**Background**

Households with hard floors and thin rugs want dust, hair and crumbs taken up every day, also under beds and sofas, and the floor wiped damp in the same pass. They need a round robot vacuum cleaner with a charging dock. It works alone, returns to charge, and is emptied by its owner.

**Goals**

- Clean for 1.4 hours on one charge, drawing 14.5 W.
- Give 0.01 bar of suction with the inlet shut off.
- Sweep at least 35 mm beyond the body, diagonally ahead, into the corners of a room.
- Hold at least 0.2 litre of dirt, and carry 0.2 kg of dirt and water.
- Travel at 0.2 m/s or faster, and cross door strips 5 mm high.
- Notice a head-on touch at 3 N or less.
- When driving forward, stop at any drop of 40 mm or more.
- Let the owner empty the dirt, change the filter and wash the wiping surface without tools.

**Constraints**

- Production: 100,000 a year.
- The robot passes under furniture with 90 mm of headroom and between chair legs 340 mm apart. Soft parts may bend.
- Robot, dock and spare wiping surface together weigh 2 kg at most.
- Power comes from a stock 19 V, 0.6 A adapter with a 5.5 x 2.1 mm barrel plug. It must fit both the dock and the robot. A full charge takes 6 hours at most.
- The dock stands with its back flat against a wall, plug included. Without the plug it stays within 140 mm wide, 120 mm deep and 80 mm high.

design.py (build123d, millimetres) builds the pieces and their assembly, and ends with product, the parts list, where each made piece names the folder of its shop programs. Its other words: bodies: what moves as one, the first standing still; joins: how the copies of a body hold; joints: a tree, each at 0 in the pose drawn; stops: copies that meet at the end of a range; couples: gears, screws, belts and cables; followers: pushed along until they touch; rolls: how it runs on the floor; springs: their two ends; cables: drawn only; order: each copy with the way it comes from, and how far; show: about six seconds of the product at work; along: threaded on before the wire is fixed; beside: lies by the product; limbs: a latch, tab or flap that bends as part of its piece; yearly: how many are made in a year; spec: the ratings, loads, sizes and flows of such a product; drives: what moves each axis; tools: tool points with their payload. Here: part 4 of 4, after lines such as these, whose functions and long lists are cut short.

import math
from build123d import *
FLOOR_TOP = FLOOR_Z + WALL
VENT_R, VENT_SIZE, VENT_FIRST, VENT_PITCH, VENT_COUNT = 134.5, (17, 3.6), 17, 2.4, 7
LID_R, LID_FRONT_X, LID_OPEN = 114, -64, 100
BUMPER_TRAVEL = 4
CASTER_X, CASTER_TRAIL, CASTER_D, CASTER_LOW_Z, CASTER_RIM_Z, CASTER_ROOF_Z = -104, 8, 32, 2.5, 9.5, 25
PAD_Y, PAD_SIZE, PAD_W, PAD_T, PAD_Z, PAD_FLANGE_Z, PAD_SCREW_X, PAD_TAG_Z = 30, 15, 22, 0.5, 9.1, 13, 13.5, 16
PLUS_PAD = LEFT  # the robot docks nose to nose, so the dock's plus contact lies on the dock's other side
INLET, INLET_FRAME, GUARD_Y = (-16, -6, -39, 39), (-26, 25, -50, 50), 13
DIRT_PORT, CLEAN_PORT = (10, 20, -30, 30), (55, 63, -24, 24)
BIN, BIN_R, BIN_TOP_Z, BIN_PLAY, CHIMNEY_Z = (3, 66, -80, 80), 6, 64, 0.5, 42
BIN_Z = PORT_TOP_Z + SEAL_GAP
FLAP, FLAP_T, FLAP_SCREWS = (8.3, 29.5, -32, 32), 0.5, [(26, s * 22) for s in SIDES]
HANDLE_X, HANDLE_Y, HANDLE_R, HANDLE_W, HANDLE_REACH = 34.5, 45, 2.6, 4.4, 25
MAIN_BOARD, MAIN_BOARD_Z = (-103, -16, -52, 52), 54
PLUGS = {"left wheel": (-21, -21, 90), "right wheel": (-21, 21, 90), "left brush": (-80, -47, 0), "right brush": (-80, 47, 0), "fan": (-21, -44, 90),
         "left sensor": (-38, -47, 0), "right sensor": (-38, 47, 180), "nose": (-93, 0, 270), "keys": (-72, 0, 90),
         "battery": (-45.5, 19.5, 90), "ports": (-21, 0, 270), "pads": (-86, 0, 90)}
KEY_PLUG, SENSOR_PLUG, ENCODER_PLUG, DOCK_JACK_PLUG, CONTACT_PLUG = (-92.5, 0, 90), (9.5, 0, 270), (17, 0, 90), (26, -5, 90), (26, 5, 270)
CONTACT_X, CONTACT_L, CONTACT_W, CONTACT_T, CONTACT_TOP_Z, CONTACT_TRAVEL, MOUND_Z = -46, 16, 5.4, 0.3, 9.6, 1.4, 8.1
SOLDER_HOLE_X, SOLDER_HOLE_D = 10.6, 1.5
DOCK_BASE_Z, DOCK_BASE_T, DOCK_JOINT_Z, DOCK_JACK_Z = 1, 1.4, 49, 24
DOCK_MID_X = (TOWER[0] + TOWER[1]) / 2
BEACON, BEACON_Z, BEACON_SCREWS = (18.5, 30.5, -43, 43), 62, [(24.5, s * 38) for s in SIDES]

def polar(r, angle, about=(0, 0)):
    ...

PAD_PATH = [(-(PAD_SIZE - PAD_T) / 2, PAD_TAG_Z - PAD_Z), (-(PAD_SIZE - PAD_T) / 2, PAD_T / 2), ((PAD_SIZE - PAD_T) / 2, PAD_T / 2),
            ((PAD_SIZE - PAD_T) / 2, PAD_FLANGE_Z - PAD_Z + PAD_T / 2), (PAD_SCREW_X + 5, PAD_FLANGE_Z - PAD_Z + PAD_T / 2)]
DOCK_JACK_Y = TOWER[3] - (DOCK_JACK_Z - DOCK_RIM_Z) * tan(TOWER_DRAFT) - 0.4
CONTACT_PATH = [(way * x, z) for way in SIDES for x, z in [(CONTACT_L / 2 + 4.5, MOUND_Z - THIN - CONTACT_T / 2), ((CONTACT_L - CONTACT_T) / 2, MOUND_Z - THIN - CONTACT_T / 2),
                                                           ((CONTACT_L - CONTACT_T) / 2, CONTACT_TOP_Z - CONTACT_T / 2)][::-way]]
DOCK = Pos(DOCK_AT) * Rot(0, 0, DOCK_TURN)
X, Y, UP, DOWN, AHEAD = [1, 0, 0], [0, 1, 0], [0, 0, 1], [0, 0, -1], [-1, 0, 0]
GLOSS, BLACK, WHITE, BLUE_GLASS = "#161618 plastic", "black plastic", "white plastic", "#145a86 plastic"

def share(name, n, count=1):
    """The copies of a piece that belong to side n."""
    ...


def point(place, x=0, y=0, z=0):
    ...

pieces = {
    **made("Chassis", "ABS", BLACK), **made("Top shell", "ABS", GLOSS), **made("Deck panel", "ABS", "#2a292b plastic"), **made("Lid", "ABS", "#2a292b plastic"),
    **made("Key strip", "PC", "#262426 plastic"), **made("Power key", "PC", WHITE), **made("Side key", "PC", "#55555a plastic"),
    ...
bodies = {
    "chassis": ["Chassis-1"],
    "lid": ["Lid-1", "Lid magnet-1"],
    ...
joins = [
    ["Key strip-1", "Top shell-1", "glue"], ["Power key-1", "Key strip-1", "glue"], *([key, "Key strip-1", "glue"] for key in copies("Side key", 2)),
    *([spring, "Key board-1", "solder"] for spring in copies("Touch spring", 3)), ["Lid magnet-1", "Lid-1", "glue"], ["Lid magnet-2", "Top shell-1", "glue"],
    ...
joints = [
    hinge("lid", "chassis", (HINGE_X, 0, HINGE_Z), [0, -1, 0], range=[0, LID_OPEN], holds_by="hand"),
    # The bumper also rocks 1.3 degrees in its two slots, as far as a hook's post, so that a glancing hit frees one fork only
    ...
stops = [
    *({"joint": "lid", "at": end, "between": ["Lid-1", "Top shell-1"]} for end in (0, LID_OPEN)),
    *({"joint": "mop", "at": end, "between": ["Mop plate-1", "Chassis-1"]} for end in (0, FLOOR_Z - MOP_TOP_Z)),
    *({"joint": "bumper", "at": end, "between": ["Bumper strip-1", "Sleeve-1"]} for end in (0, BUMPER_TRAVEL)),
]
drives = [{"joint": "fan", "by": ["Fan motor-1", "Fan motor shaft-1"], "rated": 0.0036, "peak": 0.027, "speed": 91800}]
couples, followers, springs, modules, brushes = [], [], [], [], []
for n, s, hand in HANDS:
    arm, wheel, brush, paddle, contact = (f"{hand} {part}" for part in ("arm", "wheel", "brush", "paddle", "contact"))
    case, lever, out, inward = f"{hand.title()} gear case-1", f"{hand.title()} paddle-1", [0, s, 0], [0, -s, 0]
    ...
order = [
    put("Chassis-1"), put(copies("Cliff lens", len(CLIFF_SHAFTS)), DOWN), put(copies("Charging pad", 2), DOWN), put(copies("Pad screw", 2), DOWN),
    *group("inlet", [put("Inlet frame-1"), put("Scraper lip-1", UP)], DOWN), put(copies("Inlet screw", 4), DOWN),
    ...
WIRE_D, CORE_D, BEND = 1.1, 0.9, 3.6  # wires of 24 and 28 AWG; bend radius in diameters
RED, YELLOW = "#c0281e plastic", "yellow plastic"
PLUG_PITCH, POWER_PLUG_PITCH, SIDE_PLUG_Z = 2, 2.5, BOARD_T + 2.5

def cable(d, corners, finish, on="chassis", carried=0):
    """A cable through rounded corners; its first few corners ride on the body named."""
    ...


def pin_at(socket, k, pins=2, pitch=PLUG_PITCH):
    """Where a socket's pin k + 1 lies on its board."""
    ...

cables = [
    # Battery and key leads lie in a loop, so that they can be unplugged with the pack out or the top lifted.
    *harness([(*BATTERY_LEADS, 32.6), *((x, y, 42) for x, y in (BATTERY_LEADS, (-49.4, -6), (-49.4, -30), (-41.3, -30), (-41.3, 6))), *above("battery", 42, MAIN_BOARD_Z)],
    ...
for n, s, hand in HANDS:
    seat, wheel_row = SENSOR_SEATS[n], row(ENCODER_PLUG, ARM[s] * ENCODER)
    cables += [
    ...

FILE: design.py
for k, (s, colour) in enumerate(((PLUS_PAD, RED), (-PLUS_PAD, BLACK))):
    pad_pin, jack_pin, contact_pin = pin_at(PLUGS["pads"], k), pin_at(DOCK_JACK_PLUG, k, pitch=POWER_PLUG_PITCH), pin_at(CONTACT_PLUG, k)
    dock_y, tag_z = -s * PAD_Y, CONTACT_PATH[0][1] - 0.75
    cables += [
        cable(WIRE_D, [*((CASTER_X + PAD_PATH[0][0], s * (PAD_Y - 6), z) for z in (PAD_TAG_Z, 23)), *((pad_pin[0], s * (PAD_Y - 6), z) for z in (25, 34)),
                       (*pad_pin, 39), (*pad_pin, MAIN_BOARD_Z)], colour),
        cable(WIRE_D, [point(DOCK, *at) for at in (*((DOCK_MID_X + 2 * s, DOCK_JACK_Y - reach, DOCK_JACK_Z) for reach in (13, 17.5)),
                                                   *((8 + s, y, 38) for y in (DOCK_JACK_Y - 17.5, jack_pin[1])), (*jack_pin, 47), (*jack_pin, BEACON_Z))], colour),
        cable(WIRE_D, [point(DOCK, *at) for at in ((CONTACT_X + SOLDER_HOLE_X + 1, dock_y, tag_z), (CONTACT_X + 17, dock_y, tag_z), (-18, 0.9 * dock_y, 4.6), (12, dock_y, 4.6), (12, dock_y, 18),
                                                   (*contact_pin, 36), (*contact_pin, BEACON_Z))], colour, "right contact" if dock_y > 0 else "left contact", 1),
    ]

product = {
    "name": "Round robot vacuum cleaner with charging dock",
    "yearly": 100000,
    "pieces": pieces, "bodies": bodies, "joins": joins, "joints": joints, "stops": stops, "couples": couples, "followers": followers,
    "springs": springs, "drives": drives, "cables": cables, "order": order,
    "limbs": [{"name": "flap", "of": "Bin flap-1", "box": [[FLAP[0] - 1, FLAP[2] - 1, -1], [DIRT_PORT[1] + 1, FLAP[3] + 1, 2]],
               "at": [DIRT_PORT[1] + 1, 0, CHIMNEY_Z + FLAP_T], "axis": Y, "range": [0, 50]}],
    "rolls": {"along": AHEAD, "wheels": [["left wheel", "Tyre-1"], ["right wheel", "Tyre-2"], ["roller", "Caster roller-1"]]},
    "beside": ["Dock body-1", "Mop cloth-2", "Mop binding-2", *share("Loop tape", 2, 2)],
    "tools": [{"on": "Bin-1", "at": [HANDLE_X, 0, BIN_Z], "payload_kg": 0.2}],
    "show": [
        {"light": True, "seconds": 0.5},
        {"move": {"roll": 150, "left brush": 1440, "right brush": 1440, "fan": 7200}, "seconds": 2, "steady": True},
        {"move": {"bumper": BUMPER_TRAVEL}, "seconds": 0.3},
        {"move": {"roll": 0, "bumper": 0, "caster": 180, "left brush": 2520, "right brush": 2520, "fan": 12600}, "seconds": 1.5},
        {"move": {"lid": LID_OPEN}, "seconds": 1},
        {"move": {"handle": 90}, "seconds": 0.5},
        {"move": {"bin": 60}, "seconds": 1},
    ],
    "spec": {"grams": 1730, "volts": 11.1, "watts": 14.5, "run_hours": 1.4,
             "flows": [{"of": "air", "bar": 0.01, "in": [INLET[0] + 5, 0, FLOOR_TOP], "out": [*polar(VENT_R, -VENT_FIRST - 3 * VENT_PITCH), 15.5], "open": {"flap": 50}, "bore": 2.5}]},
}
